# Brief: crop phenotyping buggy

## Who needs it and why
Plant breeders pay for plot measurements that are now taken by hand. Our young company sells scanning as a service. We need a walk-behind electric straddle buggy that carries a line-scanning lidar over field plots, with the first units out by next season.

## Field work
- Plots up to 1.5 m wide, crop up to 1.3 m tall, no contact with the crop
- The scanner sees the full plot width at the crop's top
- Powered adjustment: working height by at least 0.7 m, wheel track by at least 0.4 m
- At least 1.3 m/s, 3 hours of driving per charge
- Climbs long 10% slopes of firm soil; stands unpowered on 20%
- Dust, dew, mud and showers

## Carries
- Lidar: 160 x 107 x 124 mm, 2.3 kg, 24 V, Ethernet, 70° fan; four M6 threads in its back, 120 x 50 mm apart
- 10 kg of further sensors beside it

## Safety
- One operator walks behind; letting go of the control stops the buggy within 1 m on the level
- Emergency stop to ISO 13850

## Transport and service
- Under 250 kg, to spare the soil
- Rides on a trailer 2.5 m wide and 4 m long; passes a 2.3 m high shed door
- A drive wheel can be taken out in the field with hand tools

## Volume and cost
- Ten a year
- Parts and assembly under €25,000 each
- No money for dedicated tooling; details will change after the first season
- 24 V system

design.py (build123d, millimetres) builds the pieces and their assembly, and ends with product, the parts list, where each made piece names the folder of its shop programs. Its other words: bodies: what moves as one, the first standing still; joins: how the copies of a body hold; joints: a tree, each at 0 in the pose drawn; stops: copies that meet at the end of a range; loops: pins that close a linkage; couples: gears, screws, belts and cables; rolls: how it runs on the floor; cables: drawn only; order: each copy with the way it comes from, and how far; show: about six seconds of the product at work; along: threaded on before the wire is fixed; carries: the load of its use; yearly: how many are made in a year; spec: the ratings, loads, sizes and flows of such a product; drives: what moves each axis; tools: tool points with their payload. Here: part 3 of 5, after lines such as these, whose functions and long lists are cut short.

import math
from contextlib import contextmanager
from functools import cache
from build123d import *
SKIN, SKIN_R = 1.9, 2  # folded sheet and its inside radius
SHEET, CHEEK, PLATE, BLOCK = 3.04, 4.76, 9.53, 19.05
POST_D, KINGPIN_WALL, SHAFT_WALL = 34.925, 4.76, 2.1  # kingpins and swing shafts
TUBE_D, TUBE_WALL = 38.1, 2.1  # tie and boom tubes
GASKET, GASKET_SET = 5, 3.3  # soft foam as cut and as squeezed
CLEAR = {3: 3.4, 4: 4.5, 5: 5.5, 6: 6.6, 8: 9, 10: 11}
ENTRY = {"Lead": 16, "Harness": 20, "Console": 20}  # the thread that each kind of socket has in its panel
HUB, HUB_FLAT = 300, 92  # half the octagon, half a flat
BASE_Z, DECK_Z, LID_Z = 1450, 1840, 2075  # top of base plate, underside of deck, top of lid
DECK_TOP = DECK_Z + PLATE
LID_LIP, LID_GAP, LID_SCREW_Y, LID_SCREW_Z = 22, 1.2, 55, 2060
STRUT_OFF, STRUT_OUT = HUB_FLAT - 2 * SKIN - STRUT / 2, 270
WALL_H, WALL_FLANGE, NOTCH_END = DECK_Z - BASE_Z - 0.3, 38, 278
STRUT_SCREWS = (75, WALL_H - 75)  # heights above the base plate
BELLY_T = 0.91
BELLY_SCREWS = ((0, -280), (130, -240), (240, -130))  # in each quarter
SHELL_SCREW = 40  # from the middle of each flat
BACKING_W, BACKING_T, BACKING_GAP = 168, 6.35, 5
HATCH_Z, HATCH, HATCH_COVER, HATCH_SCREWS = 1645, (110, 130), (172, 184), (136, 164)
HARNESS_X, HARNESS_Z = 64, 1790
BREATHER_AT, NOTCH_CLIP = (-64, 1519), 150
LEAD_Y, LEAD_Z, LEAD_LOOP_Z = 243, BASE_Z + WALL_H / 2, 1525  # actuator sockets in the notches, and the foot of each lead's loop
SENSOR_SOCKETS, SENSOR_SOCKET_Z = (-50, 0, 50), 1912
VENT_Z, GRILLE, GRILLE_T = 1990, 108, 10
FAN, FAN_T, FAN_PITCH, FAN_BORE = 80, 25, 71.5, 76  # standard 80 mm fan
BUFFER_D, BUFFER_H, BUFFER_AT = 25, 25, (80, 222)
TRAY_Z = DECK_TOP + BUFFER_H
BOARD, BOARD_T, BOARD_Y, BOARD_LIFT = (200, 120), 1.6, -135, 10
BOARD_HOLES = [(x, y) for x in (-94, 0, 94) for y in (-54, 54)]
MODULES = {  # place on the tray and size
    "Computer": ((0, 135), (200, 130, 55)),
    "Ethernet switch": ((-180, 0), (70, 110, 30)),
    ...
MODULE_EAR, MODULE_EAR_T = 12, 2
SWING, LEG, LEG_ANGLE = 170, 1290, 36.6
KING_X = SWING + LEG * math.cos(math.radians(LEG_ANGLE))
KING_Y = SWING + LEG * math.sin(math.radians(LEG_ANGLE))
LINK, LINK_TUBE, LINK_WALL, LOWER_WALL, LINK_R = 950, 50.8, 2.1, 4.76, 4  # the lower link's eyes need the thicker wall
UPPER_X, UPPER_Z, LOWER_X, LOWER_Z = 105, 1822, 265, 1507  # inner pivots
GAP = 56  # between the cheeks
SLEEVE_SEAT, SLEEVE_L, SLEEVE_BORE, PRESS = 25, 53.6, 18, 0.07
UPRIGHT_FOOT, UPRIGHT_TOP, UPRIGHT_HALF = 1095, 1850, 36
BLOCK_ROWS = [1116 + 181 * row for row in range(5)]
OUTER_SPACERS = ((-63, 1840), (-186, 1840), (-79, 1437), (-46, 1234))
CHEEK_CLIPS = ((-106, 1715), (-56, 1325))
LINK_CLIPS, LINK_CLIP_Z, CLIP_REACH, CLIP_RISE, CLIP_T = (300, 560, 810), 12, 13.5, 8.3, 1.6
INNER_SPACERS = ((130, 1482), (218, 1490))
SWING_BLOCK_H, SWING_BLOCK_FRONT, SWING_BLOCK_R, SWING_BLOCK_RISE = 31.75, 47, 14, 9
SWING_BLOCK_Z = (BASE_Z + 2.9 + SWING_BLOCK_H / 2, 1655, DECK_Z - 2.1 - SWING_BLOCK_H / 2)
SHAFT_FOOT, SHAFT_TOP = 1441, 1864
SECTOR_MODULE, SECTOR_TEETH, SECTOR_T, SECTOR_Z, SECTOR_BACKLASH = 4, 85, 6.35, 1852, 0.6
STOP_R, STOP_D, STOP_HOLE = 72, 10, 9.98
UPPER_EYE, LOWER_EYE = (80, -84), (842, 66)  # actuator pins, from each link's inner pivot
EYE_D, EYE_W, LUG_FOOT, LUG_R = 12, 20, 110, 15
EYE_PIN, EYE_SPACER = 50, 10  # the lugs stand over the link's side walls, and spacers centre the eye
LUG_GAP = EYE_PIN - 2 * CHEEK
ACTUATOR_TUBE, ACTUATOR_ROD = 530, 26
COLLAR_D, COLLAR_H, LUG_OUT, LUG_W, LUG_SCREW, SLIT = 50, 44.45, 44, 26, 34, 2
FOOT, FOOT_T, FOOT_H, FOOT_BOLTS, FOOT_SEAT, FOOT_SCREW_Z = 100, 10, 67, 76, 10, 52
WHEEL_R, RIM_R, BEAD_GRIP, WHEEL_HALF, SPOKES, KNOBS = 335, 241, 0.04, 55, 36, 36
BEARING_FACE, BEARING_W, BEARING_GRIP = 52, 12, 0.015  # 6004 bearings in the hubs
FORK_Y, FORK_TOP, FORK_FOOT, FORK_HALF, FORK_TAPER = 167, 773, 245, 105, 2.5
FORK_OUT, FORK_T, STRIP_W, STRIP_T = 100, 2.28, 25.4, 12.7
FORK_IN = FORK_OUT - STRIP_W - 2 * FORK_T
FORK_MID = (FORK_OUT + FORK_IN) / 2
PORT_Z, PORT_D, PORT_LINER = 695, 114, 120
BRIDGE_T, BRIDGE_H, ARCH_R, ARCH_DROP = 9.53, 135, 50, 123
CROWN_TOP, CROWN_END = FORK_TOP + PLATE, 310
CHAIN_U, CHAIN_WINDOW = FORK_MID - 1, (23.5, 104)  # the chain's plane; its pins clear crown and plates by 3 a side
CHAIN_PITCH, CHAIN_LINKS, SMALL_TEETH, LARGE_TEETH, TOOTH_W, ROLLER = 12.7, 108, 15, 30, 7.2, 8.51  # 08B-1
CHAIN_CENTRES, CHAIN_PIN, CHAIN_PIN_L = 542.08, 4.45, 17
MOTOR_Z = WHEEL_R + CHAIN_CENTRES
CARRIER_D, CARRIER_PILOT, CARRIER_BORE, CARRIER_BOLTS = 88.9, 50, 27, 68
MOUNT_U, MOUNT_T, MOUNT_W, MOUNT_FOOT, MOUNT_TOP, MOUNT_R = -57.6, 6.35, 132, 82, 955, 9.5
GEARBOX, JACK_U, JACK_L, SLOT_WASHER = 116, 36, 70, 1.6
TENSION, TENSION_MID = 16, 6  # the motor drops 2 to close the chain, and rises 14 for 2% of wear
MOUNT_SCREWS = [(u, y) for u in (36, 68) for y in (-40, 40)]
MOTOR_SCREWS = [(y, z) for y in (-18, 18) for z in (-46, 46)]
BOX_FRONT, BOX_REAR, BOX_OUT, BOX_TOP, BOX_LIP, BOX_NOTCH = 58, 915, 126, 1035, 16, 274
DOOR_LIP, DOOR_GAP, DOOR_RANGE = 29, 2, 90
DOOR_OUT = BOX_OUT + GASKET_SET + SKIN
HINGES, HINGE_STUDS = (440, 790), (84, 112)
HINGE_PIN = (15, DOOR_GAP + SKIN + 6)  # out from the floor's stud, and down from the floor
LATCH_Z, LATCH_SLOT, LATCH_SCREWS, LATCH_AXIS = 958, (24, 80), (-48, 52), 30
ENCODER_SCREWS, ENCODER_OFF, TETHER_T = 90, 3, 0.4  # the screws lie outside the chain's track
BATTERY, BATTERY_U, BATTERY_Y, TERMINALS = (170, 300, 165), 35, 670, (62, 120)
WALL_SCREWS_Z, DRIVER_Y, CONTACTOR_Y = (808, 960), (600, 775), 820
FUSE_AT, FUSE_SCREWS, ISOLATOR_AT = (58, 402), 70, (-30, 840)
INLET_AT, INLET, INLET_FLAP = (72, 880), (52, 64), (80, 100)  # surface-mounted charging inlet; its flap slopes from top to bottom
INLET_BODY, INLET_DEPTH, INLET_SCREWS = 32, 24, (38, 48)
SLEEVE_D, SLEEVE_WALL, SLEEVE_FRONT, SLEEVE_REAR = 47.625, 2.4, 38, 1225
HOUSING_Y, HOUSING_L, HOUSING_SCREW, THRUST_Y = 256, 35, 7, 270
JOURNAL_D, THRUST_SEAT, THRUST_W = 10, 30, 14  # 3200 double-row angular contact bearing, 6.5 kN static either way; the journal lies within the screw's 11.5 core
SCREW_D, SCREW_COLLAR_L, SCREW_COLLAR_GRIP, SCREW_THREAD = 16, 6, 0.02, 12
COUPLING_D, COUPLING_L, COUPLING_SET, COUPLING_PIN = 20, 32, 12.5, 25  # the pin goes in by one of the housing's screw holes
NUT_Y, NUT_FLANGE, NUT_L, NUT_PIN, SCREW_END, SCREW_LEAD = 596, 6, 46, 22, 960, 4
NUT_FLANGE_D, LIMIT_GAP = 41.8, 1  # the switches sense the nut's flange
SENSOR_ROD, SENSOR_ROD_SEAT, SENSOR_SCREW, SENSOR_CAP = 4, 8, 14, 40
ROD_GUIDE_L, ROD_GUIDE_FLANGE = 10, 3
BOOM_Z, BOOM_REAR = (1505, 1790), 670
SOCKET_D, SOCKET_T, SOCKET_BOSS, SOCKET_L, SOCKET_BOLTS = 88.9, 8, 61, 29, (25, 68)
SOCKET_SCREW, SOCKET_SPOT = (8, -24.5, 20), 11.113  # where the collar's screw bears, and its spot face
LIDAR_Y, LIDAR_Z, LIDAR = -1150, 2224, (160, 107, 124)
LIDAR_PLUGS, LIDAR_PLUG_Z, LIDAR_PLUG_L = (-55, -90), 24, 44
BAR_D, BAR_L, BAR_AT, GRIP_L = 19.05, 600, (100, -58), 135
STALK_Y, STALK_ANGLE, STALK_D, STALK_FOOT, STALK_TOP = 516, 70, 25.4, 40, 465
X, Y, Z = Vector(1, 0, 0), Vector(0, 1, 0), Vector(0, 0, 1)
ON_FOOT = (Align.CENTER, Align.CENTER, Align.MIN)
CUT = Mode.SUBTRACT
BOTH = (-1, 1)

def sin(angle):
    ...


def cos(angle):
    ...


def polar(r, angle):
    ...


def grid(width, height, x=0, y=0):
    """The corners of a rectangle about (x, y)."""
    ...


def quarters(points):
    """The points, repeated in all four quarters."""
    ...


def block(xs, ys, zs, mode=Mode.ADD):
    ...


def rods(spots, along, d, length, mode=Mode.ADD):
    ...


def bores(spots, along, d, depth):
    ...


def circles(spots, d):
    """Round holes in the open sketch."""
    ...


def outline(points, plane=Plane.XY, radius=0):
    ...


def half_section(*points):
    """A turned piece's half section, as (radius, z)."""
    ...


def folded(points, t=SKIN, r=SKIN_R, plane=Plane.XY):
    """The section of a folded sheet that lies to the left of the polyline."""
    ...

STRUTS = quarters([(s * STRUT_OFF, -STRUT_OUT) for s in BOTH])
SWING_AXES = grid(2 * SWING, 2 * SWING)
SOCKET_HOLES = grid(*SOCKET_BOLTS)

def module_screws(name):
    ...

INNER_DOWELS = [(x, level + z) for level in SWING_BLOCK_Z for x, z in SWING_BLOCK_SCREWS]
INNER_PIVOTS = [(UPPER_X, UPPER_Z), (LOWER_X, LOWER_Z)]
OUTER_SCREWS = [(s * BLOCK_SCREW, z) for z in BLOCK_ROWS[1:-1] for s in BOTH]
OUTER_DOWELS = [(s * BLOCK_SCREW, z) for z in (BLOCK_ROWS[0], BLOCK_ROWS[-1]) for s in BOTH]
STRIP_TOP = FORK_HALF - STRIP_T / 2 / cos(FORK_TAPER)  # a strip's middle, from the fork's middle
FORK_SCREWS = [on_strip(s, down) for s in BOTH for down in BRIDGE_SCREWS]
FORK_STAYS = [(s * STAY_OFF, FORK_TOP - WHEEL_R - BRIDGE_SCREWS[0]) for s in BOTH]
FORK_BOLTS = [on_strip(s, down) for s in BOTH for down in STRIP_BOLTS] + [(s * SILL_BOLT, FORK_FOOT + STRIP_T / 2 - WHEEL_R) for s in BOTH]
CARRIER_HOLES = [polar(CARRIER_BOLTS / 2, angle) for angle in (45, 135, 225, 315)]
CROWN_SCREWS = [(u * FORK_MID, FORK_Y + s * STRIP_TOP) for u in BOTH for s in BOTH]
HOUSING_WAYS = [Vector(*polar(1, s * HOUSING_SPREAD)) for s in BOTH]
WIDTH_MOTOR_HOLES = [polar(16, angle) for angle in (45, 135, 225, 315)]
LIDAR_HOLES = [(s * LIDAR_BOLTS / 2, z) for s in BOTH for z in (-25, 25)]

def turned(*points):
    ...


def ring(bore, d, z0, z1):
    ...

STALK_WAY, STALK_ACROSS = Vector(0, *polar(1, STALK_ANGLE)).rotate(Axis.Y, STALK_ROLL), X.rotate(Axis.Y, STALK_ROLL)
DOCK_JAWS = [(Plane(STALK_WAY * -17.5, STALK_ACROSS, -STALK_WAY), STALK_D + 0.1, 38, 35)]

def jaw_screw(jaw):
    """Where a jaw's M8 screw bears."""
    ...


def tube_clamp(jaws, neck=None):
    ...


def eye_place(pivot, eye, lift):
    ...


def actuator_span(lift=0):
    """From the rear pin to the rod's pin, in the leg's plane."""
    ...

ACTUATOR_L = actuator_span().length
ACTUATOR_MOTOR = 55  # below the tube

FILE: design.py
def make_actuator_case():
    with BuildPart() as part:
        rods([(0, -EYE_W / 2, 0)], Y, 26, EYE_W)
        block((0, 30), (-EYE_W / 2, EYE_W / 2), (-11, 11))
        rods([(30, 0, 0)], X, 28, 14)
        rods([(44, 0, 0)], X, 38, 24)
        with BuildSketch(Plane.YZ.offset(68)):
            with Locations((0, -ACTUATOR_MOTOR / 2)):
                RectangleRounded(53, ACTUATOR_MOTOR + 56, 18)
        extrude(amount=72)
        with BuildSketch(Plane.YZ.offset(140)) as barrel:
            RectangleRounded(46, 50, 14)
            with Locations((-23, 0), (23, 0), (0, 25)):
                Rectangle(4, 4, mode=CUT)
        extrude(barrel.sketch, ACTUATOR_TUBE - 148)
        with BuildSketch(Plane.YZ.offset(ACTUATOR_TUBE - 8)):
            RectangleRounded(48, 52, 14)
        extrude(amount=8)
        rods([(140, 0, -ACTUATOR_MOTOR)], X, 55, 114)
        ribs = [Vector(0, *polar(27, angle)) - Z * ACTUATOR_MOTOR for angle in (45, 180, -45)]
        rods([rib + X * 140 for rib in ribs], X, 11, 108)
        with BuildSketch(Plane.YZ.offset(248)):  # the motor's end cap, screwed to its three ribs
            Polygon(*[(rib.Y, rib.Z) for rib in ribs], align=None)
            offset(amount=8)
        extrude(amount=6)
        rods([(ACTUATOR_TUBE, y, z) for y, z in grid(31, 35)], X, 7, 2.5)
        rods([rib + X * 254 for rib in ribs], X, 7, 3)
        rods([(68, 0, -ACTUATOR_MOTOR)], -X, 14, 10)
        bores([(0, -EYE_W / 2, 0)], Y, EYE_D + 0.1, EYE_W)
        bores([(ACTUATOR_TUBE, 0, 0)], -X, ACTUATOR_ROD + 0.1, 420)
    return part.part


def make_actuator_rod():
    end = ACTUATOR_L
    with BuildPart() as part:
        rods([(end - 88, 0, 0)], -X, ACTUATOR_ROD, 500)
        rods([(end - 88, 0, 0)], X, 16, 36)
        rods([(end - 56, 0, 0)], X, 26, 12)
        block((end - 44, end - 24), (-12, 12), (-17, 21))
        rods([(end - 34, 0, -21)], Z, 15, 52)
        block((end - 24, end), (-EYE_W / 2, EYE_W / 2), (-11, 11))
        rods([(end, -EYE_W / 2, 0)], Y, 26, EYE_W)
        bores([(end, -EYE_W / 2, 0)], Y, EYE_D + 0.1, EYE_W)
    return part.part


MOTOR_FACE = MOUNT_U + MOUNT_T
TEETH_OUT = CHAIN_U + MOTOR_FACE  # the chain's plane, from the gear motor's flange
SPROCKET_L, SPROCKET_END = 28, TEETH_OUT + TOOTH_W / 2  # it lies between the shaft's shoulder and a DIN 471 circlip 20 x 1.2
MOTOR_AXIS, RELEASE_AT = -46, 222  # the motor behind the flange, and the brake's release lever along it
RELEASE_SWITCH, RELEASE_SWITCH_AT = (18, 16, 22), (RELEASE_AT + 13, 0, MOTOR_AXIS - 54)
KEY_MID, ENCODER_H, ENCODER_SET = 20, 30, 33.5


def make_gear_motor():
    with BuildPart() as part:
        with BuildSketch():
            RectangleRounded(GEARBOX, GEARBOX, 14)
        extrude(amount=-84)
        rods([(0, 0, 0)], Z, 40, 4)
        for start, d, length in ((58, 88, 142), (200, 86, 45), (245, 50, 17)):  # motor, brake, encoder
            rods([(start, 0, MOTOR_AXIS)], X, d, length)
        rods([(RELEASE_AT, 0, MOTOR_AXIS)], -Z, 8, 80)  # the brake's release lever points at the door
        rods([(RELEASE_AT, 0, -120)], -Z, 14, 26)
        bores([(0, 0, 4)], -Z, 25.06, 29)
        bores([(x, y, 0) for x, y in MOTOR_SCREWS], -Z, 6, 14)
    return part.part


def make_release_switch():
    """It comes on the brake. The lever at rest holds its two contacts closed."""
    with BuildPart() as part:
        with Locations(RELEASE_SWITCH_AT):
            Box(*RELEASE_SWITCH)
    return part.part


def key_outline(plane):
    with BuildSketch(plane) as sketch:
        SlotOverall(20, 6, rotation=90)
    return sketch.sketch


def make_gear_motor_shaft():
    shoulder, groove = SPROCKET_END - SPROCKET_L, SPROCKET_END
    with BuildPart() as part:
        add(turned((0, -25), (12.5, -25), (12.5, shoulder), (10, shoulder), (10, groove), (9.5, groove), (9.5, groove + 1.3), (10, groove + 1.3), (10, 40), (5, 40), (5, 86), (0, 86)))
        extrude(key_outline(Plane((6.5, 0, KEY_MID), Y, X)), 6, mode=CUT)
    return part.part


def make_motor_key():
    """DIN 6885 A, 6 x 6 x 20."""
    with BuildPart() as part:
        extrude(key_outline(Plane((6.5, 0, KEY_MID), Y, X)), 6)
    return part.part


def make_wheel_encoder():
    """It rides on the motor's shaft, clear of the wall at z = 0."""
    return ring(18.06, 50, ENCODER_OFF, ENCODER_H)


def make_encoder_tether():
    """A cranked spring leaf that only keeps the encoder from turning; its slots follow the motor when the chain is tensioned."""
    reach, crank, rise = ENCODER_SCREWS / 2 + 7, 26.5, ENCODER_OFF - TETHER_T
    with BuildPart() as part:
        leaf = folded([(-reach, 0), (-crank, 0), (-crank, rise), (crank, rise), (crank, 0), (reach, 0)], TETHER_T, TETHER_T, Plane.XZ)
        extrude(leaf, TENSION + 4, both=True)
        with BuildSketch():
            Circle(15)
            with Locations(*[(s * ENCODER_SCREWS / 2, 0) for s in BOTH]):
                SlotCenterToCenter(TENSION + 2 * TENSION_MID, CLEAR[4], rotation=90)
        extrude(amount=ENCODER_OFF, mode=CUT)
    return part.part


def make_encoder_rotor():
    with BuildPart() as part:
        add(ring(10, 18, ENCODER_OFF, ENCODER_H + 7))
        bores([(0, 0, ENCODER_SET)], X, 3, 9)
    return part.part


def pitch_radius(teeth):
    return CHAIN_PITCH / 2 / sin(180 / teeth)


CHAIN_LEAN = math.degrees(math.asin((pitch_radius(LARGE_TEETH) - pitch_radius(SMALL_TEETH)) / CHAIN_CENTRES))
CHAIN_RUN = CHAIN_CENTRES * cos(CHAIN_LEAN) / CHAIN_PITCH  # in pitches
SMALL_PHASE = 90 + CHAIN_LEAN  # where a roller lies on each sprocket
LARGE_PHASE = SMALL_PHASE - (math.ceil(CHAIN_RUN) - CHAIN_RUN) * 360 / LARGE_TEETH


def chain_rollers():
    small, large = pitch_radius(SMALL_TEETH), pitch_radius(LARGE_TEETH)
    wrap, far = LARGE_TEETH * (0.5 + CHAIN_LEAN / 180), Vector(CHAIN_CENTRES, 0)
    for s in range(CHAIN_LINKS):
        if s < CHAIN_RUN:
            yield Vector(*polar(small, SMALL_PHASE)) + Vector(*polar(s * CHAIN_PITCH, CHAIN_LEAN))
        elif s < CHAIN_RUN + wrap:
            yield far + Vector(*polar(large, SMALL_PHASE - (s - CHAIN_RUN) * 360 / LARGE_TEETH))
        elif s < 2 * CHAIN_RUN + wrap:
            yield far + Vector(*polar(large, -SMALL_PHASE)) - Vector(*polar((s - CHAIN_RUN - wrap) * CHAIN_PITCH, -CHAIN_LEAN))
        else:
            yield Vector(*polar(small, -SMALL_PHASE - (s - 2 * CHAIN_RUN - wrap) * 360 / SMALL_TEETH))

def make_drive_chain():
    """Its closing link is riveted, and no wider than the others. The plates are drawn as two bands"""
    rollers = list(chain_rollers())

    def band_edge(grow):
        small, large = pitch_radius(SMALL_TEETH) + grow, pitch_radius(LARGE_TEETH) + grow
        a, (x, y) = polar(small, SMALL_PHASE), polar(large, SMALL_PHASE)
        with BuildSketch() as sketch:
            with BuildLine():
                Line(a, (CHAIN_CENTRES + x, y))
                ThreePointArc((CHAIN_CENTRES + x, y), (CHAIN_CENTRES + large, 0), (CHAIN_CENTRES + x, -y))
                Line((CHAIN_CENTRES + x, -y), (a[0], -a[1]))
                ThreePointArc((a[0], -a[1]), (-small, 0), a)
            make_face()
        return sketch.sketch

    with BuildPart() as part:
        for z in (-7.2, 3.9):
            with BuildSketch(Plane.XY.offset(z)):
                add(band_edge(5.5))
                add(band_edge(-5.5), mode=CUT)
            extrude(amount=3.3)
        rods([p - Z * 3.9 for p in rollers], Z, ROLLER, 7.8)
        rods([p - Z * CHAIN_PIN_L / 2 for p in rollers], Z, CHAIN_PIN, CHAIN_PIN_L)
    return part.part


def sprocket_outline(teeth):
    """A tooth gap points along +x."""
    r, seat, step = pitch_radius(teeth), 0.51 * ROLLER, 360 / teeth
    tip = r + 2.6
    with BuildSketch() as sketch:
        with BuildLine():
            for angle in [k * step for k in range(teeth)]:
                flank = [Vector(r - seat * cos(62), s * seat * sin(62)).rotate(Axis.Z, angle) for s in (-1, 1)]
                ThreePointArc(flank[0], polar(r - seat, angle), flank[1])
                following = Vector(r - seat * cos(62), -seat * sin(62)).rotate(Axis.Z, angle + step)
                Polyline(flank[1], polar(tip, angle + 0.44 * step), polar(tip, angle + 0.56 * step), following)
        make_face()
    return sketch.sketch


def make_motor_sprocket():
    with BuildPart() as part:
        extrude(sprocket_outline(SMALL_TEETH), TOOTH_W / 2, both=True)
        Cylinder(22.5, SPROCKET_L - TOOTH_W / 2, align=ON_FOOT)
        bores([(0, 0, -TOOTH_W)], Z, 20, 40)
        block((0, 12.8), (-3, 3), (-TOOTH_W, 30), CUT)
        bores([(0, 0, 15)], Y, 6, 25)
    return part.part


def make_wheel_sprocket():
    with BuildPart() as part:
        with BuildSketch():
            add(sprocket_outline(LARGE_TEETH))
            circles([(0, 0)], CARRIER_PILOT)
            circles(CARRIER_HOLES, 8.4)
        extrude(amount=TOOTH_W / 2, both=True)
    return part.part


def make_wheel():
    """A 19 inch motorcycle wheel; the sprocket's side is +z, and the other bearing lies flush with the hub."""
    h, seat, bore = WHEEL_HALF, BEARING_FACE - BEARING_W, 21 - BEARING_GRIP / 2
    with BuildPart() as part:
        add(turned((16, -seat), (bore, -seat), (bore, -BEARING_FACE), (29, -BEARING_FACE), (29, -38), (52, -36), (52, -30), (30, -24), (30, 24), (52, 30), (52, 36), (44, 38), (44, h), (bore, h), (bore, seat), (16, seat)))
        rim = [(RIM_R + 12, 29), (RIM_R - 2, 28), (RIM_R - 9, 16), (RIM_R - 19, 8)]
        bed = [(RIM_R, 24), (RIM_R + 12, 24)]
        add(turned(*rim, *[(r, -z) for r, z in reversed(rim)], *[(r, -z) for r, z in reversed(bed)], *bed))
        spokes = []
        for k in range(SPOKES):
            side, lead, angle = BOTH[k % 2], BOTH[k // 2 % 2], k * 360 / SPOKES
            start, end = Vector(*polar(46, angle + lead * 50), side * (33 + lead)), Vector(*polar(RIM_R - 15, angle), side * 3)
            spokes.append(Solid.make_cylinder(1.75, (end - start).length, Plane(start, z_dir=end - start)))
        add(spokes)
        bores([(x, y, h) for x, y in CARRIER_HOLES], -Z, 8, 17)
    return part.part


def make_tyre():
    """Five staggered rows of knobs on a round carcass."""
    crown, centre, step = WHEEL_R - 9, WHEEL_R - 54, 360 / KNOBS
    with BuildPart() as part:
        with BuildSketch(Plane.XZ):
            with BuildLine():
                Polyline((RIM_R + 13, 28), (RIM_R + 13, 24), (RIM_R - BEAD_GRIP, 24), (RIM_R - BEAD_GRIP, -24), (RIM_R + 13, -24), (RIM_R + 13, -28))
                ThreePointArc((RIM_R + 13, -28), (centre - 8, -41), (centre + 6, -44))
                ThreePointArc((centre + 6, -44), (crown, 0), (centre + 6, 44))
                ThreePointArc((centre + 6, 44), (centre - 8, 41), (RIM_R + 13, 28))
            make_face()
        revolve(axis=Axis.Z)
        knobs = []
        for lean, shift in ((0, 0), (-33, 0.5), (33, 0.5), (-66, 0), (66, 0)):
            corners = [Vector(r, w).rotate(Axis.Z, lean) + Vector(centre, 0) for r, w in ((40, -10), (54, -9), (54, 9), (40, 10))]
            knob = Solid.revolve(half_section(*[(p.X, p.Y) for p in corners]).face(), 0.56 * step, Axis.Z)
            knobs += [knob.rotate(Axis.Z, (k + shift - 0.28) * step) for k in range(KNOBS)]
        add(knobs)
    return part.part


def make_width_motor():
    """42 mm planetary gear motor with encoder; its face is z = 0."""
    with BuildPart() as part:
        add(turned((0, -131), (17, -131), (17, -117), (20.9, -117), (20.9, -50), (21, -50), (21, 0), (12.5, 0), (12.5, 2.5), (4.03, 2.5), (4.03, -12), (0, -12)))
        bores(WIDTH_MOTOR_HOLES, -Z, 4, 9)
    return part.part


def make_width_motor_shaft():
    with BuildPart() as part:
        rods([(0, 0, -12)], Z, 8, 33)
        block((3, 5), (-4, 4), (6, 22), CUT)
    return part.part


def make_lead_screw():
    """Tr16 x 4, turned down to a journal with an M10 end; z = 0 is the shoulder. It is cross-drilled through the tightened coupling.
    The stop ring that comes pinned on its far end is drawn as part of it"""
    r, journal, seat = SCREW_D / 2, JOURNAL_D / 2, THRUST_W + SCREW_COLLAR_L
    tip, end = -seat - SCREW_THREAD, SCREW_END - THRUST_Y - seat
    with BuildPart() as part:
        add(turned((0, tip), (journal - 1, tip), (journal, tip + 1), (journal, 0), (r, 0), (r, end - 13), (12, end - 13), (12, end), (0, end)))
        bores([Z * (COUPLING_PIN - COUPLING_L - seat) - HOUSING_WAYS[0] * r], HOUSING_WAYS[0], 4, SCREW_D)
    return part.part


def make_lead_nut():
    body = TUBE_D / 2 - TUBE_WALL - 0.25
    with BuildPart() as part:
        add(turned((8.03, 0), (NUT_FLANGE_D / 2, 0), (NUT_FLANGE_D / 2, NUT_FLANGE), (body, NUT_FLANGE), (body, NUT_L), (8.03, NUT_L)))
        for s in BOTH:
            bores([(s * 11, 0, NUT_FLANGE + NUT_PIN)], s * X, 6, 10)
    return part.part


def make_switch_clip():
    """It springs over the sleeve, whose axis is z, and has a collar at +x."""
    r, strip = SLEEVE_D / 2, 0.7
    with BuildPart() as part:
        add(ring(SLEEVE_D, SLEEVE_D + 2 * strip, -7, 7))
        block((-SLEEVE_D, -r * 0.3), (-SLEEVE_D, SLEEVE_D), (-7, 7), CUT)
        rods([(r, 0, 0)], X, 8 + 2 * strip, 8)
        bores([(0, 0, 0)], X, 8, SLEEVE_D)
    return part.part


def make_limit_switch():
    """Its nose stands in a hole of the sleeve, at +x."""
    with BuildPart() as part:
        rods([(NUT_FLANGE_D / 2 + LIMIT_GAP, 0, 0)], X, 8, 30)
    return part.part


# ================================================================ bought electrics and fittings
def make_module(name):
    """An enclosed module with two fixing ears."""
    _, (width, depth, height) = MODULES[name]
    with BuildPart() as part:
        with BuildSketch():
            RectangleRounded(width, depth + 2 * MODULE_EAR, 3)
            circles([(0, s * (depth + MODULE_EAR) / 2) for s in BOTH], CLEAR[4])
        extrude(amount=MODULE_EAR_T)
        Box(width, depth, height, align=ON_FOOT)
        with Locations((0, 0, height)), GridLocations(10, 1, width // 10 - 1, 1):
            Box(4, depth - 16, 8, mode=CUT)
    return part.part


def make_vent_grille():
    with BuildPart() as part:
        with BuildSketch():
            RectangleRounded(GRILLE, GRILLE, 5)
        extrude(amount=GRILLE_T)
        for y in [9.5 * k for k in range(-4, 5)]:
            half = 40 if abs(y) < 25 else 29
            extrude(outline([(y + 1, -1), (y + 6, -1), (y - 1, GRILLE_T + 1), (y - 6, GRILLE_T + 1)], Plane.YZ), half, both=True, mode=CUT)
        bores(grid(FAN_PITCH, FAN_PITCH), Z, 4, GRILLE_T - 1)
    return part.part


def make_fan():
    with BuildPart() as part:
        with BuildSketch():
            RectangleRounded(FAN, FAN, 4)
            circles([(0, 0)], FAN_BORE)
            circles(grid(FAN_PITCH, FAN_PITCH), 4.3)
        extrude(amount=FAN_T)
        Cylinder(17.5, FAN_T - 2, align=ON_FOOT)
        Box(FAN - 2, 3, 3, align=ON_FOOT)
        Box(3, FAN - 2, 3, align=ON_FOOT)
        with Locations(*[Rot(0, 0, k * 360 / 7) * Pos(26, 0, 13) * Rot(40, 0, 0) for k in range(7)]):
            Box(21, 20, 1.2)
    return part.part


def make_battery():
    with BuildPart() as part:
        Box(*BATTERY, align=ON_FOOT)
        fillet(part.edges(), 5)
        rods([(TERMINALS[0], s * TERMINALS[1], BATTERY[2]) for s in BOTH], Z, 16, 8)
    return part.part


def make_traction_controller():
    span, rise = DRIVER_Y[1] - DRIVER_Y[0], WALL_SCREWS_Z[1] - WALL_SCREWS_Z[0]
    with BuildPart() as part:
        Box(span + 16, rise + 16, 8, align=ON_FOOT)
        Box(span - 16, rise - 30, 34, align=ON_FOOT)
        bores(grid(span, rise), Z, 5, 8)
    return part.part


def make_contactor():
    rise = WALL_SCREWS_Z[1] - WALL_SCREWS_Z[0]
    with BuildPart() as part:
        Box(44, rise + 16, 8, align=ON_FOOT)
        Box(40, 80, 38, align=ON_FOOT)
        bores([(0, s * rise / 2) for s in BOTH], Z, 5, 8)
    return part.part


def make_fuse_holder():
    with BuildPart() as part:
        Box(24, FUSE_SCREWS + 14, 10, align=ON_FOOT)
        Box(56, 56, 28, align=ON_FOOT)
        bores([(0, s * FUSE_SCREWS / 2) for s in BOTH], Z, 5, 10)
    return part.part


def make_isolator():
    """Its body lies inside the wall, at -z; the knob passes through."""
    with BuildPart() as part:
        block((-30, 30), (-28, 28), (-36, 0))
        Cylinder(15.5, 10, align=ON_FOOT)
        block((-4, 4), (-14, 14), (10, 26))
        bores([(s * 24, 0, 0) for s in BOTH], -Z, 4, 10)
    return part.part


def make_charging_inlet():
    """Its body lies inside the wall, at -z; the sprung flap is drawn shut"""
    (width, height), (top, foot) = INLET, INLET_FLAP
    with BuildPart() as part:
        extrude(outline([(-height / 2, 0), (height / 2, 0), (height / 2, top - 3), (-height / 2, foot - 3)], Plane.YZ), width / 2, both=True)
        extrude(outline([(-height / 2, foot - 3), (height / 2, top - 3), (height / 2, top), (-height / 2, foot)], Plane.YZ), width / 2 + 1.5, both=True)
        rods([(-width / 2, height / 2, top - 3)], X, 8, width)
        rods([(0, 0, 0)], -Z, INLET_BODY, INLET_DEPTH)
        bores(grid(*INLET_SCREWS), Z, 4, 9)
    return part.part


def make_floor_leaf():
    """Half a hinge, with the pin; z runs down from the floor, and its stud is at x = 0."""
    x, z = HINGE_PIN
    with BuildPart() as part:
        block((-10, x - 1), (-25, 25), (0, 4))
        for s in BOTH:
            block((x - 5.5, x - 1), (s * 12.5, s * 25), (0, z))
            rods([(x, s * 12.5, z)], s * Y, 11, 12.5)
        rods([(x, -25, z)], Y, 5, 50)
        bores([(0, 0, 0)], Z, CLEAR[5], 4)
    return part.part


def make_door_leaf():
    (x, z), span, drop = HINGE_PIN, HINGE_STUDS[1] - HINGE_STUDS[0], DOOR_GAP + SKIN
    with BuildPart() as part:
        block((x + 6, span + 10), (-25, 25), (drop, drop + 4))
        block((x + 1, x + 6), (-12.4, 12.4), (drop, drop + 4))
        rods([(x, -12.4, z)], Y, 11, 24.8)
        bores([(x, -25, z)], Y, 5.06, 50)
        bores([(span, 0, 0)], Z, CLEAR[5], drop + 4)
    return part.part


def make_latch_plate():
    with BuildPart() as part:
        with BuildSketch():
            with Locations((0, 2)):
                RectangleRounded(40, 118, 6)
        extrude(amount=6)
        block((-11.5, 11.5), (0, 43), (-5, 0))
        bores([(0, LATCH_AXIS, 6)], -Z, 12.06, 11)
        bores([(0, y) for y in LATCH_SCREWS], Z, CLEAR[4], 6)
    return part.part


def make_latch_handle():
    """A quarter turn swings its cam behind the roof's lip; the ramps draw the door onto its gasket."""
    behind = DOOR_OUT - BOX_OUT + SKIN
    cam = [(x, -behind - drop) for x, drop in ((-12, 3.5), (12, 3.5), (12, 2.5), (3, 0), (-3, 0), (-12, 2.5))]
    with BuildPart() as part:
        with BuildSketch(Plane.XY.offset(6.1)):
            with Locations((0, 2)):
                RectangleRounded(24, 78, 8)
        extrude(amount=8)
        rods([(0, -24, 14)], Z, 15, 2)
        rods([(0, LATCH_AXIS, 7)], -Z, 12, behind + 10)
        extrude(outline(cam, Plane.XZ.offset(10 - LATCH_AXIS)), BOX_TOP - 7 - LATCH_Z - LATCH_AXIS + 10, dir=Y)
    return part.part


def make_swivel_sensor():
    """Its cap goes over the kingpin's top, at z = 0; the lead leaves along +x."""
    with BuildPart() as part:
        bore, r = POST_D / 2 + 0.15, SENSOR_CAP / 2
        add(turned((bore, -30), (r, -30), (r, 24), (15, 28), (15, 62), (11, 68), (0, 68), (0, 13), (4.5, 13), (4.5, ROD_GUIDE_FLANGE), (bore, ROD_GUIDE_FLANGE)))
        bores([(0, 0, -SENSOR_SCREW)], X, CLEAR[4], r)
        with Locations(Plane((0, 0, 54), z_dir=X)):
            Cone(13, 6, 64, align=ON_FOOT)
    return part.part


def make_lidar():
    """Its back is y = 0; it looks down."""
    width, depth, height = LIDAR
    with BuildPart() as part:
        block((-width / 2, width / 2), (-depth, 0), (-height / 2, height / 2))
        fillet(part.edges().filter_by(Axis.X).group_by(Axis.Z)[0].sort_by(Axis.Y)[0], 16)
        for z in range(-28, 56, 11):  # cooling ribs
            with BuildSketch(Plane.XY.offset(z)):
                with Locations((0, -depth / 2 - 4)):
                    Rectangle(width, depth - 8)
                    Rectangle(width - 10, depth - 18, mode=CUT)
                with Locations((0, -11)):
                    Rectangle(width - 10, 8, mode=CUT)
            extrude(amount=4.5, mode=CUT)
        block((-width / 2 + 4, -width / 2 + 62), (-depth, 5 - depth), (-52, -46), CUT)  # a recess along the lower front edge
        rods([(width / 2 - 5, y, LIDAR_PLUG_Z) for y in LIDAR_PLUGS], X, 18, 5)
        bores([(x, 0, z) for x, z in LIDAR_HOLES], -Y, 6, 10)
    return part.part


def make_lidar_plug():
    """The knurled nut and shell of a moulded M12 lead."""
    return turned((0, 0), (7.5, 0), (7.5, 14), (6, 14), (6, 20), (7.5, 20), (7.5, LIDAR_PLUG_L - 4), (5, LIDAR_PLUG_L), (0, LIDAR_PLUG_L))


def make_lidar_window():
    width, depth, height = LIDAR
    with BuildPart() as part:
        extrude(outline([(-width / 2 + 3, 0), (width / 2, 0), (width / 2, -24), (width / 2 - 42, -24), (width / 2 - 60, -4), (-width / 2 + 3, -4)], Plane.XZ.shift_origin((0, 0, -height / 2))), depth - 18, dir=-Y)
    return part.part


def make_joystick():
    with BuildPart() as part:
        Box(76, 76, 8, align=ON_FOOT)
        add(turned((0, -38), (21, -38), (21, 8), (36, 8), (36, 22), (28, 28), (31, 40), (22, 48), (25, 60), (15, 70), (15, 90), (0, 90)))
        with Locations(Plane((0, 0, 84), z_dir=(0.14, 0, 1))):
            Cone(15, 19, 90, align=ON_FOOT)
        with Locations(Plane((11, 0, 162), z_dir=(0.6, 0, 1))):
            add(turned((0, -6), (16, 0), (24, 24), (25, 56), (18, 76), (0, 82)))
        bores([(s * 30, 0) for s in BOTH], Z, 4, 7)
    return part.part


def make_stop_button():
    return turned((0, -47), (9.5, -47), (9.5, -14), (11, -14), (11, 0), (14.7, 0), (14.7, 11), (9, 11), (9, 20), (20, 20), (20, 33), (14, 39), (0, 39))


def make_grip():
    bore = 0.97 * BAR_D / 2  # it is stretched on
    return turned((bore, -GRIP_L), (15, -GRIP_L), (16, -GRIP_L / 2), (15, -8), (17.5, -6), (17.5, 3), (0, 3), (0, 0), (bore, 0))


TABLET_FACE = Plane((-85, 48, -8), X, (0, cos(18), sin(18)))  # from the stalk's top


def make_tablet_dock():
    with BuildPart() as part:
        with BuildSketch(TABLET_FACE):
            with Locations((12, 0)):
                RectangleRounded(250, 246, 40)
        extrude(amount=-14)
        with Locations(TABLET_FACE * Pos(0, -10, -30)):
            Cylinder(50, 18, align=ON_FOOT)
            with Locations((0, -75, 6), (-70, 20, 6)):
                Box(62, 40, 12, align=ON_FOOT)
        rods([(-85, 14, -8)], X, 32, 88)
        rods([(0, 0, 0)], STALK_WAY, 38, 23)
        add(tube_clamp(DOCK_JAWS))
        bores([(0, 0, 0)], -STALK_WAY, STALK_D + 0.1, 60)
    return part.part


def make_tablet():
    with BuildPart() as part:
        with BuildSketch(TABLET_FACE):
            with Locations((0, 10)):
                RectangleRounded(296, 210, 12)
        extrude(amount=24)
        with BuildSketch(TABLET_FACE):
            with Locations(*grid(270, 184, 0, 10)):
                RectangleRounded(38, 38, 14)
        extrude(amount=30)
        with BuildSketch(TABLET_FACE.offset(22)):
            with Locations((0, 10)):
                Rectangle(222, 140)
        extrude(amount=2, mode=CUT)
    return part.part


# ================================================================ placing: each copy is listed with its body and its step of assembly
# Screws that have no lock nut are set with medium thread locker
PLACES, BODIES, JOINS, ORDER = {}, {"right side": []}, [], []
open_steps = [ORDER]


def fit(piece, place, body):
    PLACES.setdefault(piece, []).append(place)
    name = f"{piece}-{len(PLACES[piece])}"
    BODIES.setdefault(body, []).append(name)
    return name


def placed(name):
    piece, _, number = name.rpartition("-")
    return PLACES[piece][int(number) - 1]


def numbers(vector):
    return [round(v, 4) for v in vector]


def step(names, way, travel, **more):
    open_steps[-1].append({"put": names, "from": numbers(way), "travel": travel, **more})


def step_round(names, *moves):
    """A way in of several straight moves, from the place outward."""
    open_steps[-1].append({"put": names, "path": [numbers(move) for move in moves]})


def join(names, other, how):
    JOINS.extend([name, other, how] for name in ([names] if isinstance(names, str) else names))


@contextmanager
def group(name, way, travel, lift=0):
    """What is put inside is built aside, and then comes in as one; with a lift, over a lip."""
    open_steps.append([])
    yield
    steps = open_steps.pop()
    open_steps[-1].append({"group": name, "steps": steps})
    if lift:
        step_round([f"@{name}"], Z * lift, way * travel)
    else:
        step([f"@{name}"], way, travel)


class Frame:
    """Coordinates on one body; hand = -1 mirrors x for the right side."""

    def __init__(self, body, place=Location(), hand=1):
        self.body, self.place, self.hand = body, place, hand

    def on(self, body):
        return Frame(body, self.place, self.hand)

    def point(self, p):
        p = Vector(p)
        return (self.place * Pos(self.hand * p.X, p.Y, p.Z)).position

    def way(self, v):
        return (self.point(v) - self.place.position).normalized()

    def at(self, p, z=Z, x=None, y=None):
        x_dir = self.way(x) if x is not None else self.way(y).cross(self.way(z)) if y is not None else None
        return Location(Plane(self.point(p), x_dir=x_dir, z_dir=self.way(z)))

    def flat(self, p, x, y, t):
        """A plate that reaches from p by t along x cross y; on the right side it is turned over."""
        normal = Vector(x).cross(y)
        return self.at(Vector(p) + normal * t, -normal, x) if self.hand < 0 else self.at(p, normal, x)

    def put(self, piece, places, way, travel):
        """One copy, or a list of copies that don't touch, coming in from that way."""
        names = [fit(piece, place, self.body) for place in (places if isinstance(places, list) else [places])]
        step(names, self.way(way), travel)
        return names if isinstance(places, list) else names[0]

    def drive(self, piece, spots, way, travel=None):
        """Screws, nuts, pins and bushes: each comes in along its own axis."""
        length = piece.rpartition("x")[2]
        return self.put(piece, [self.at(spot, way) for spot in spots], way, travel or (float(length) if length.isdigit() else 14) + 6)


def drive_at(piece, place, body, travel):
    name = fit(piece, place, body)
    step([name], (place * Pos(Z)).position - place.position, travel)
    return name


def unit(way, travel, *parts):
    """The parts (piece, place, body) of a bought unit go in together."""
    names = [fit(*part) for part in parts]
    step(names, way, travel)
    return names


def tighten(frame, clamp, jaws):
    for jaw in jaws:
        drive_at("Cap screw M8x25", placed(clamp) * jaw_screw(jaw), frame.body, 30)


def vent(frame, centre, out, fan):
    """A louvre outside the wall whose face is at centre, screwed from inside through the fan, if there is one."""
    centre, across = Vector(centre), Z.cross(out)
    frame.put("Vent grille", frame.at(centre, out, y=Z), Z, 120)
    if fan:
        frame.put("Fan", frame.at(centre - out * SKIN, -out, y=Z), -out, 12)
    spots = [centre - out * (SKIN + fan * FAN_T) + across * a + Z * b for a, b in grid(FAN_PITCH, FAN_PITCH)]
    frame.drive("Cap screw M4x35" if fan else "Button screw M4x10", spots, -out, 37)


def connector(frame, spots, out, kind, wall=None, spare=0):
    """Panel sockets with their plugs, the spare ones capped; without a wall thickness they screw into a tapped plate."""
    frame.drive(f"{kind} socket", spots, out, 20)
    if wall:
        frame.drive(f"Thin nut M{ENTRY[kind]}", [Vector(spot) - out * wall for spot in spots], -out, 16)
    for piece, chosen in (("Socket cap", spots[:spare]), (f"{kind} plug", spots[spare:])):
        if chosen:
            frame.drive(piece, chosen, out, 16)


def tube_socket(frame, centre, out, screw):
    centre = Vector(centre)
    socket = frame.put("Tube socket", frame.at(centre, out, x=Z.cross(out)), out, 20)
    frame.drive(screw, [centre + out * SOCKET_T + X * x + Z * z for x, z in SOCKET_HOLES], out)
    return socket


def set_socket(frame, socket, tube_name):
    drive_at("Cap screw M6x20", placed(socket) * Location(Plane(SOCKET_SCREW, z_dir=X)), frame.body, 60)
    join(tube_name, socket, "clamp")


HUB_FRAME = Frame("hub")
SIDES = {"right": -1, "left": 1}
LEGS = {f"{end} {side}": (a, b) for end, b in (("front", -1), ("rear", 1)) for side, a in SIDES.items()}
NAMED = {}  # the copies that joints, drives and stops refer to


def leg_frame(leg, part):
    a, b = LEGS[leg]
    heading = math.degrees(math.atan2(b * sin(LEG_ANGLE), a * cos(LEG_ANGLE)))
    return Frame(f"{leg} {part}", Location((a * SWING, b * SWING, 0), (0, 0, heading)))


def cable_side(leg):
    """The side of a leg that faces the centre line carries its harness."""
    return LEGS[leg][0] * LEGS[leg][1]


def side_frame(side, part="side"):
    return Frame(f"{side} {part}", Pos(SIDES[side] * KING_X, -KING_Y, 0), SIDES[side])


def rear_frame(side, part="tie rod"):
    return Frame(f"{side} {part}", Pos(SIDES[side] * KING_X, KING_Y, 0), SIDES[side])


def hub_turned(angle):
    return Frame("hub", Rot(0, 0, angle))


def corner_frame(leg):
    """The hub, mirrored so that the leg's corner lies at +x and -y."""
    a, b = LEGS[leg]
    return Frame("hub", Rot(0, 0, 90 + 90 * b), -a * b)


def fit_hub_frame():
    f, under = HUB_FRAME, BASE_Z - PLATE
    base = f.put("Base plate", Pos(0, 0, under), Z, 50)
    join(f.drive("Swing bush", [(x, y, BASE_Z) for x, y in SWING_AXES], Z), base, "press")
    f.put("Hub strut", [Rot(0, 0, angle) * Pos(s * STRUT_OFF, -STRUT_OUT, BASE_Z) for angle in (0, 90, 180, 270) for s in BOTH], Z, 50)
    f.drive("Countersunk screw M8x25", [(x, y, under) for x, y in STRUTS], -Z)
    f.put("Belly", Pos(0, 0, under - BELLY_T), -Z, 30)
    f.drive("Button screw M5x10", [(x, y, under - BELLY_T) for x, y in quarters(BELLY_SCREWS)], -Z)
    for leg in LEGS:
        c = corner_frame(leg)
        clips = [Vector(HUB_FLAT - 2 * SKIN, -NOTCH_CLIP, BASE_Z + z) for z in STRUT_SCREWS]
        with group(f"{leg} notch wall", Z, 400):
            c.put("Notch wall", c.flat((0, 0, BASE_Z), X, Y, WALL_H), Z, 20)
            c.put("Cable clip", [c.at(spot, -X, Z) for spot in clips], -X, 20)
            c.drive("Button screw M5x10", [spot - X * CLIP_T for spot in clips], -X)
            c.drive("Lock nut M5", [spot + X * SKIN for spot in clips], X)
        connector(c, [(HUB_FLAT - SKIN, -LEAD_Y, LEAD_Z)], X, "Lead", SKIN)
    for angle in (0, 90, 180, 270):
        arm, end = hub_turned(angle), angle % 180 == 0
        if end:
            arm.put("Backing plate", arm.flat((0, SKIN + BACKING_T - HUB, BASE_Z + BACKING_GAP), X, Z, BACKING_T), -Y, 30)
        arm.put("End wall" if end else "Side wall", arm.at((0, 0, BASE_Z), x=X), -Y, 60)
        for s in BOTH:
            arm.drive("Button screw M4x12", [(s * HUB_FLAT, -STRUT_OUT, BASE_Z + z) for z in STRUT_SCREWS], s * X)
        if end:
            NAMED["sockets", angle] = [tube_socket(arm, (0, -HUB, z), -Y, "Cap screw M6x16") for z in BOOM_Z]
            for s in BOTH:
                connector(arm, [(s * HARNESS_X, -HUB, HARNESS_Z)], -Y, "Console" if (angle, s) == (180, -1) else "Harness")
            arm.drive("Breather", [(BREATHER_AT[0], -HUB, BREATHER_AT[1])], -Y)
            arm.put("Service cover", arm.flat((0, -HUB, HATCH_Z), X, Z, SKIN), -Y, 60)
            arm.drive("Button screw M4x10", [(x, -HUB - SKIN, z) for x, z in grid(*HATCH_SCREWS, 0, HATCH_Z)], -Y)
    with group("deck", Z, 60):
        deck = f.put("Deck", Pos(0, 0, DECK_Z), Z, 20)
        join(f.drive("Swing bush", [(x, y, DECK_Z) for x, y in SWING_AXES], -Z), deck, "press")
        for leg, (a, b) in LEGS.items():
            NAMED[leg, "stop"] = f.put("Stop pin", Pos(a * SWING, b * (SWING - STOP_R), DECK_Z), Z, 30)
            join(NAMED[leg, "stop"], deck, "press")
    f.drive("Cap screw M8x25", [(x, y, DECK_TOP) for x, y in STRUTS], Z)


def fit_cheeks(f, piece, x, foot, spacers, dowels, screws=()):
    f.put(piece, f.flat((x, -GAP / 2, foot), X, Z, CHEEK), -Y, 20)
    f.put("Cheek spacer", [f.at((x + a, -GAP / 2, z), Y) for a, z in spacers], Y, 30)
    f.put(piece, f.flat((x, GAP / 2 + CHEEK, foot), X, Z, CHEEK), Y, 20)
    for s in BOTH:
        for screw, spots in (("Shoulder screw 8x12", dowels), ("Button screw M6x25", screws), ("Button screw M6x20", spacers)):
            if spots:
                f.drive(screw, [(x + a, s * (GAP / 2 + CHEEK), z) for a, z in spots], s * Y, 31)


def fit_bracket(leg):
    f, (a, b) = leg_frame(leg, "bracket"), LEGS[leg]
    with group(f"{leg} bracket", f.way(X), 200):
        f.put("Swing block", [f.at((0, 0, z - SWING_BLOCK_H / 2), x=X) for z in SWING_BLOCK_Z], X, 20)
        fit_cheeks(f, "Inner cheek", 0, LOWER_Z, INNER_SPACERS, INNER_DOWELS)
    with group(f"{leg} swing shaft", Z, 450):
        shaft = f.put("Swing shaft", f.at((0, 0, SHAFT_FOOT), x=X), Z, 20)
        NAMED[leg, "sector"] = f.put("Swing sector", Location((a * SWING, b * SWING, SECTOR_Z), (0, 0, -90 * b)), Z, 30)
        join(NAMED[leg, "sector"], shaft, "weld")  # TIG fillet on top, in a jig that pins the cross hole and a tooth gap for either hand
    f.drive("Shoulder screw 10x70", [(SWING_BLOCK_FRONT - 70, 0, z) for z in SWING_BLOCK_Z[1:]], X, 90)


def fit_electronics():
    f, top = HUB_FRAME, TRAY_Z + SHEET
    mounts = grid(2 * BUFFER_AT[0], 2 * BUFFER_AT[1])
    f.drive("Rubber buffer", [(x, y, DECK_TOP) for x, y in mounts], Z)
    with group("tray", Z, 30):
        tray = f.put("Electronics tray", Pos(0, 0, TRAY_Z), Z, 20)
        join(f.drive("Clinch nut M4", [(x, y, TRAY_Z) for name in MODULES for x, y in module_screws(name)], -Z), tray, "press")
    f.drive("Button screw M6x10", [(x, y, top) for x, y in mounts], Z)
    for name, (spot, _) in MODULES.items():
        f.put(name, Pos(*spot, top), Z, 70)
        f.drive("Button screw M4x8", [(x, y, top + MODULE_EAR_T) for x, y in module_screws(name)], Z)
    f.drive("Standoff", [(x, y + BOARD_Y, top) for x, y in BOARD_HOLES], Z)
    f.put("Leg board", Pos(0, BOARD_Y, top + BOARD_LIFT), Z, 70)
    f.drive("Button screw M3x6", [(x, y + BOARD_Y, top + BOARD_LIFT + BOARD_T) for x, y in BOARD_HOLES], Z)
    halves = [hub_turned(angle) for angle in (0, 180)]
    with group("hub shell", Z, 260):
        shells = [half.put("Hub shell", half.at((0, 0, DECK_Z), x=X), X, 30) for half in halves]
        join(*shells, "weld")  # TIG, two corner seams
        for half, shell in zip(halves, shells):
            join(half.drive("Clinch nut M4", [(HUB - SKIN, s * LID_SCREW_Y, LID_SCREW_Z) for s in BOTH], -X), shell, "press")
            vent(half, (0, -HUB, VENT_Z), -Y, fan=half is halves[0])
            connector(half, [(x, -HUB, SENSOR_SOCKET_Z) for x in SENSOR_SOCKETS], -Y, "Lead", SKIN, spare=1 if half is halves[0] else 3)
    for face in map(hub_turned, (0, 90, 180, 270)):
        face.drive("Green screw M4x8", [(s * SHELL_SCREW, -HUB, DECK_Z + PLATE / 2) for s in BOTH], -Y)
    with group("hub lid", Z, 40):
        lid = f.put("Hub lid", f.at((0, 0, LID_Z), -Z, X), Z, 20)
        join(f.put("Lid gasket", Pos(0, 0, LID_Z - SKIN - GASKET), -Z, 30), lid, "glue")
        for half in halves:
            join(half.drive("Lid washer", [(HUB + LID_GAP, s * LID_SCREW_Y, LID_SCREW_Z) for s in BOTH], -X), lid, "glue")
    for half in halves:
        half.drive("Green screw M4x8", [(HUB + LID_GAP + SKIN, s * LID_SCREW_Y, LID_SCREW_Z) for s in BOTH], X)


def fit_link(f, piece, lug_piece, pivot, eye, way):
    x, z = pivot
    out = Z if eye[1] > 0 else -Z
    with group(f.body, f.way(way), 250):
        tube_name = f.put(piece, f.at((x, 0, z), x=X), Z, 20)
        for s in BOTH:
            foot = Vector(x + eye[0], s * LUG_GAP / 2, z) + out * LINK_TUBE / 2
            join(f.put(lug_piece, f.at(foot, s * Y, y=out), out, 20), tube_name, "weld")  # TIG, filling the groove along the tube's corner
        for end in (x, x + LINK):
            sleeve = f.put("Link sleeve", f.at((end, -SLEEVE_L / 2, z), Y), Y, 60)
            join(sleeve, tube_name, "press")
            for s in BOTH:
                join(f.drive("Link bush", [(end, s * SLEEVE_L / 2, z)], s * Y), sleeve, "press")


def fit_pivot(f, x, z):
    half = GAP / 2 + CHEEK
    f.put("Pivot pin", f.at((x, -half, z), Y), Y, 70)
    for s in BOTH:
        f.drive("Large washer", [(x, s * half, z)], s * Y)
        f.drive("Button screw M10x20", [(x, s * (half + 2.5), z)], s * Y)


def fit_eye(f, spot, way):
    half = EYE_PIN / 2
    f.put("Eye spacer", [f.at((spot.X, s * LUG_GAP / 2, spot.Y), -s * Y) for s in BOTH], way, 40)
    f.put("Shoulder screw 12x50", f.at((spot.X, -half, spot.Y), Y), Y, 75)
    f.drive("Lock nut M10", [(spot.X, -half, spot.Y)], -Y)


def fit_clips(f, side, spots, face, reach):
    """Gives the places where their fasteners bear."""
    spots = [Vector(x, side * face, z) for x, z in spots]
    f.put("Cable clip", [f.at(spot, side * Y, reach) for spot in spots], side * Y, 20)
    return [spot + Y * side * CLIP_T for spot in spots]


REAR_EYE, ROD_EYE = eye_place(INNER_PIVOTS[0], UPPER_EYE, 0), eye_place(INNER_PIVOTS[1], LOWER_EYE, 0)
ACTUATOR_WAY = Vector(actuator_span().X, 0, actuator_span().Y).normalized()

def fit_leg(leg):
    bracket, upper, lower, upright = [leg_frame(leg, part) for part in ("bracket", "upper link", "lower link", "upright")]
    fit_link(upper, "Upper link", "Upper lug", INNER_PIVOTS[0], UPPER_EYE, X)
    fit_pivot(bracket, *INNER_PIVOTS[0])
    place = upper.at((REAR_EYE.X, 0, REAR_EYE.Y), ACTUATOR_WAY.cross(Y), ACTUATOR_WAY)
    NAMED[leg, "actuator"] = unit(-Z, 90, ("Actuator case", place, f"{leg} actuator"), ("Actuator rod", place, f"{leg} actuator rod"))
    fit_eye(upper, REAR_EYE, -Z)
    fit_link(lower, "Lower link", "Lower lug", INNER_PIVOTS[1], LOWER_EYE, -Z)
    fit_pivot(bracket, *INNER_PIVOTS[1])
    fit_eye(lower, ROD_EYE, Z)
    with group(f"{leg} upright", upright.way(X), 300):
        upright.put("Nose strip", upright.at((LEG, 0, UPRIGHT_FOOT), x=X), X, 20)
        upright.put("Kingpin block", [upright.at((LEG, 0, z + BLOCK / 2), -Z, X) for z in BLOCK_ROWS[1:-1]], -X, 80)
        for end, z in (("lower", BLOCK_ROWS[0]), ("upper", BLOCK_ROWS[-1])):
            with group(f"{leg} {end} kingpin block", upright.way(-X), 80):
                bushed = upright.put("Kingpin block", upright.at((LEG, 0, z + BLOCK / 2), -Z, X), Z, 20)
                join(upright.drive("Kingpin bush", [(LEG, 0, z - BLOCK / 2)], -Z, 25), bushed, "press")
        fit_cheeks(upright, "Outer cheek", LEG, UPRIGHT_FOOT, OUTER_SPACERS, OUTER_DOWELS, OUTER_SCREWS)
    for x, z in INNER_PIVOTS:
        fit_pivot(upright, x + LINK, z)
    out = cable_side(leg) * Y
    for spot in fit_clips(upper, cable_side(leg), [(UPPER_X + x, UPPER_Z + LINK_CLIP_Z) for x in LINK_CLIPS], LINK_TUBE / 2, -Z):
        unit(upper.way(out), 20, *[(f"Blind rivet {part}", upper.at(spot, out), upper.body) for part in ("body", "mandrel")])
    if leg != "rear right":  # no harness goes down that upright
        spots = fit_clips(upright, cable_side(leg), [(LEG + x, z) for x, z in CHEEK_CLIPS], GAP / 2 + CHEEK, X)
        upright.drive("Button screw M5x16", spots, out)
        nuts = [fit("Lock nut M5", upright.at(spot - out * (CLIP_T + CHEEK), -out), upright.body) for spot in spots]
        step_round(nuts, upright.way(-out) * 14, upright.way(-X) * 100)


def fit_wheel(f, body, place, way, travel):
    """A wheel with its two bearings and their spacers; -z of its place is the outer side."""
    axis = (place * Pos(Z)).position - place.position
    with group(body, f.way(way), travel):
        wheel, NAMED[body] = unit(Z, 20, ("Wheel", place, body), ("Tyre", place, body))
        join(NAMED[body], wheel, "press")  # its air pressure holds the beads on the rim
        for s in BOTH:
            seat = place * Pos(0, 0, s * (BEARING_FACE - BEARING_W / 2) - BEARING_W / 2)
            outer, _ = unit(axis * s, 20, ("Wheel bearing outer", seat, body), ("Wheel bearing inner", seat, f.body))
            join(outer, wheel, "press")
            if s < 0:
                drive_at("Hub spacer", place * Pos(0, 0, BEARING_W - BEARING_FACE), f.body, 100)
        drive_at("Outer spacer", place * Pos(0, 0, -BEARING_FACE) * Rot(180, 0, 0), f.body, 20)


def fit_axle_nut(f, spot, way, washer="Axle washer"):
    f.drive(washer, [spot], way, 32)
    f.drive("Lock nut M16", [Vector(spot) + way * 3], way, 30)


def fit_fork_leg(f, s):
    """Strips, sill and stays of the leg on side s."""
    for end in BOTH:
        down, inward = Vector(0, -end * sin(FORK_TAPER), -cos(FORK_TAPER)), Vector(0, -end * cos(FORK_TAPER), sin(FORK_TAPER))
        top = Vector(s * FORK_MID, FORK_Y + end * STRIP_TOP, FORK_TOP) - down.cross(inward) * STRIP_W / 2
        f.put("Fork strip", f.flat(top, down, inward, STRIP_W), s * X, 30)
    f.put("Fork sill", f.flat((s * FORK_MID - STRIP_W / 2, FORK_Y, FORK_FOOT + STRIP_T / 2), Y, Z, STRIP_W), s * X, 30)
    f.put("Fork stay", [f.at((s * (FORK_IN + FORK_T), FORK_Y + y, WHEEL_R + z), s * X) for y, z in FORK_STAYS], s * X, 30)
    f.drive("Button screw M5x10", [(s * FORK_IN, FORK_Y + y, WHEEL_R + z) for y, z in FORK_STAYS], -s * X)


def fit_fork_plate(f, piece, s, face, travel=20):
    return f.put(piece, f.flat((s * face - FORK_T / 2, FORK_Y, WHEEL_R), Y, Z, FORK_T), s * X, travel)


def bolt_fork_leg(f, s):
    f.drive("Button screw M5x10", [(s * FORK_OUT, FORK_Y + y, WHEEL_R + z) for y, z in FORK_STAYS], s * X)
    f.drive("Button screw M5x40", [(s * FORK_OUT, FORK_Y + y, WHEEL_R + z) for y, z in FORK_SCREWS], s * X)
    f.drive("Button screw M5x40", [(s * FORK_OUT, FORK_Y + y, WHEEL_R + z) for y, z in FORK_BOLTS], s * X)
    f.drive("Lock nut M5", [(s * FORK_IN, FORK_Y + y, WHEEL_R + z) for y, z in FORK_BOLTS], -s * X, 14)


def fit_drive(side):
    f, wheel, motor = side_frame(side), f"{side} drive wheel", f"{side} motor shaft"
    near, far = FORK_IN + FORK_T / 2, FORK_OUT - FORK_T / 2
    chain = f.at((-CHAIN_U, FORK_Y, MOTOR_Z), X, -Z)
    small, large = chain * Rot(0, 0, SMALL_PHASE), chain * Pos(CHAIN_CENTRES, 0, 0) * Rot(0, 0, LARGE_PHASE)
    hub, shaft = large * Rot(180, 0, 0) * Pos(0, 0, -CHAIN_U), small * Rot(180, 0, 0) * Pos(0, 0, -TEETH_OUT)
    fit_fork_plate(f, "Fork port plate", 1, near)
    fit_fork_leg(f, 1)
    f.put("Port liner", f.at((FORK_IN, FORK_Y, PORT_Z), X), X, 40)
    f.put("Fork boss", f.at((FORK_IN + FORK_T, FORK_Y, WHEEL_R), X), X, 40)
    fit_fork_plate(f, "Fork port plate", 1, far)
    for end in BOTH:
        up = Vector(0, end * sin(FORK_TAPER), cos(FORK_TAPER))
        f.put("Fork bridge", f.flat(Vector(0, FORK_Y + end * STRIP_TOP, FORK_TOP) - X.cross(up) * BRIDGE_T / 2, X, up, BRIDGE_T), -X, 20)
    bolt_fork_leg(f, 1)
    fit_wheel(f, wheel, hub, -Z, 400)
    f.on(wheel).put("Sprocket carrier", hub * Pos(0, 0, WHEEL_HALF), -X, 20)
    fit_fork_plate(f, "Fork chain plate", -1, near, 40)
    fit_fork_leg(f, -1)
    NAMED[side, "large"] = f.on(wheel).put("Wheel sprocket", large, -X, 30)
    f.on(wheel).put("Button screw M8x45", [hub * Pos(x, y, CHAIN_U + TOOTH_W / 2) for x, y in CARRIER_HOLES], -X, 50)
    f.put("Chain side spacer", f.at((-BEARING_FACE, FORK_Y, WHEEL_R), -X), -X, 50)
    with group(f"{side} crown", f.way(Z), 80):
        f.put("Crown", f.flat((0, 0, FORK_TOP), X, Y, PLATE), Z, 30)
        f.drive("Nut M8", [(MOUNT_U + JACK_U, FORK_Y, FORK_TOP)], -Z)
        f.drive(f"Hex bolt M8x{JACK_L}", [(MOUNT_U + JACK_U, FORK_Y, MOTOR_Z - GEARBOX / 2 - JACK_L)], -Z)  # it jacks the motor up to tension the chain
    f.put("Box sill", f.at((0, FORK_Y, CROWN_TOP), x=X), Z, 60)
    f.drive("Cap screw M6x20", [(u, y, CROWN_TOP) for u, y in CROWN_SCREWS if u < 0], Z)
    f.drive("Cap screw M6x25", [(u, y, CROWN_TOP + SKIN) for u, y in CROWN_SCREWS if u > 0], Z)
    with group(f"{side} motor bracket", Z, 60):
        bracket = f.put("Motor bracket", f.at((MOUNT_U, FORK_Y, CROWN_TOP), x=X), Z, 20)
        ribs = [f.flat((MOUNT_U, FORK_Y + s * (GEARBOX + 1 + CHEEK) / 2 + CHEEK / 2, CROWN_TOP), X, Z, CHEEK) for s in BOTH]
        join(f.put("Motor gusset", ribs, X, 90), bracket, "weld")  # TIG fillets on the outer sides
    f.drive("Cap screw M6x16", [(MOUNT_U + u, FORK_Y + y, CROWN_TOP + MOUNT_T) for u, y in MOUNT_SCREWS], Z)
    flange = f.at((MOTOR_FACE, FORK_Y, MOTOR_Z), -X, Y)
    *NAMED[side, "motor"], _ = unit(f.way(X), 100, ("Gear motor", flange, f.body), ("Gear motor shaft", shaft, motor), ("Release switch", flange, f.body))
    f.drive("Slot washer", [(MOUNT_U, FORK_Y + y, MOTOR_Z + z) for y, z in MOTOR_SCREWS], -X)
    f.drive("Cap screw M6x16", [(MOUNT_U - SLOT_WASHER, FORK_Y + y, MOTOR_Z + z) for y, z in MOTOR_SCREWS], -X)
    step([fit("Motor key", shaft, motor)], (shaft * Pos(X)).position - shaft.position, 10)
    NAMED[side, "small"] = f.on(motor).put("Motor sprocket", small, -X, 80)
    f.on(motor).put("Sprocket circlip", shaft * Pos(0, 0, SPROCKET_END), -X, 55)
    drive_at("Set screw M6x8", small * Location(Plane((0, 18, 15), z_dir=Y)), motor, 14)
    NAMED[side, "chain"] = fit("Drive chain", chain, f.body)
    open_steps[-1].append({"put": [NAMED[side, "chain"]], "in_place": "threaded"})
    cover = fit_fork_plate(f, "Fork cover plate", -1, far)
    bolt_fork_leg(f, -1)
    f.put("Drive axle", f.at((0, FORK_Y, WHEEL_R), X), X, 240)
    fit_axle_nut(f, (-FORK_OUT, FORK_Y, WHEEL_R), -X, "Wide washer")  # it draws the axle onto its stop; the outer nut then clamps the stack, on bare faces
    fit_axle_nut(f, (FORK_OUT, FORK_Y, WHEEL_R), X)
    join(f.drive("Blanking plug", [(-FORK_OUT, FORK_Y + y, WHEEL_R + z) for y, z in CARRIER_HOLES], -X), cover, "press")


def fit_kingpin(f, piece, seat, under, bolt, heading, lug=X):
    """Foot clamp, bolted through from below, and the kingpin in it."""
    foot = f.put("Foot clamp", f.at((0, 0, seat), x=lug), Z, 1070)
    f.drive(bolt, [(x, y, under) for x, y in grid(FOOT_BOLTS, FOOT_BOLTS)], -Z)
    f.drive("Lock nut M8", [(x, y, seat + FOOT_T) for x, y in grid(FOOT_BOLTS, FOOT_BOLTS)], Z)
    pin = f.put(piece, f.at((0, 0, seat + FOOT_SEAT), x=heading), Z, 1070)
    drive_at("Cap screw M8x25", placed(foot) * Location(Plane((LUG_SCREW, LUG_W / 2, FOOT_SCREW_Z), z_dir=Y)), f.body, 30)
    join(pin, foot, "clamp")
    return pin
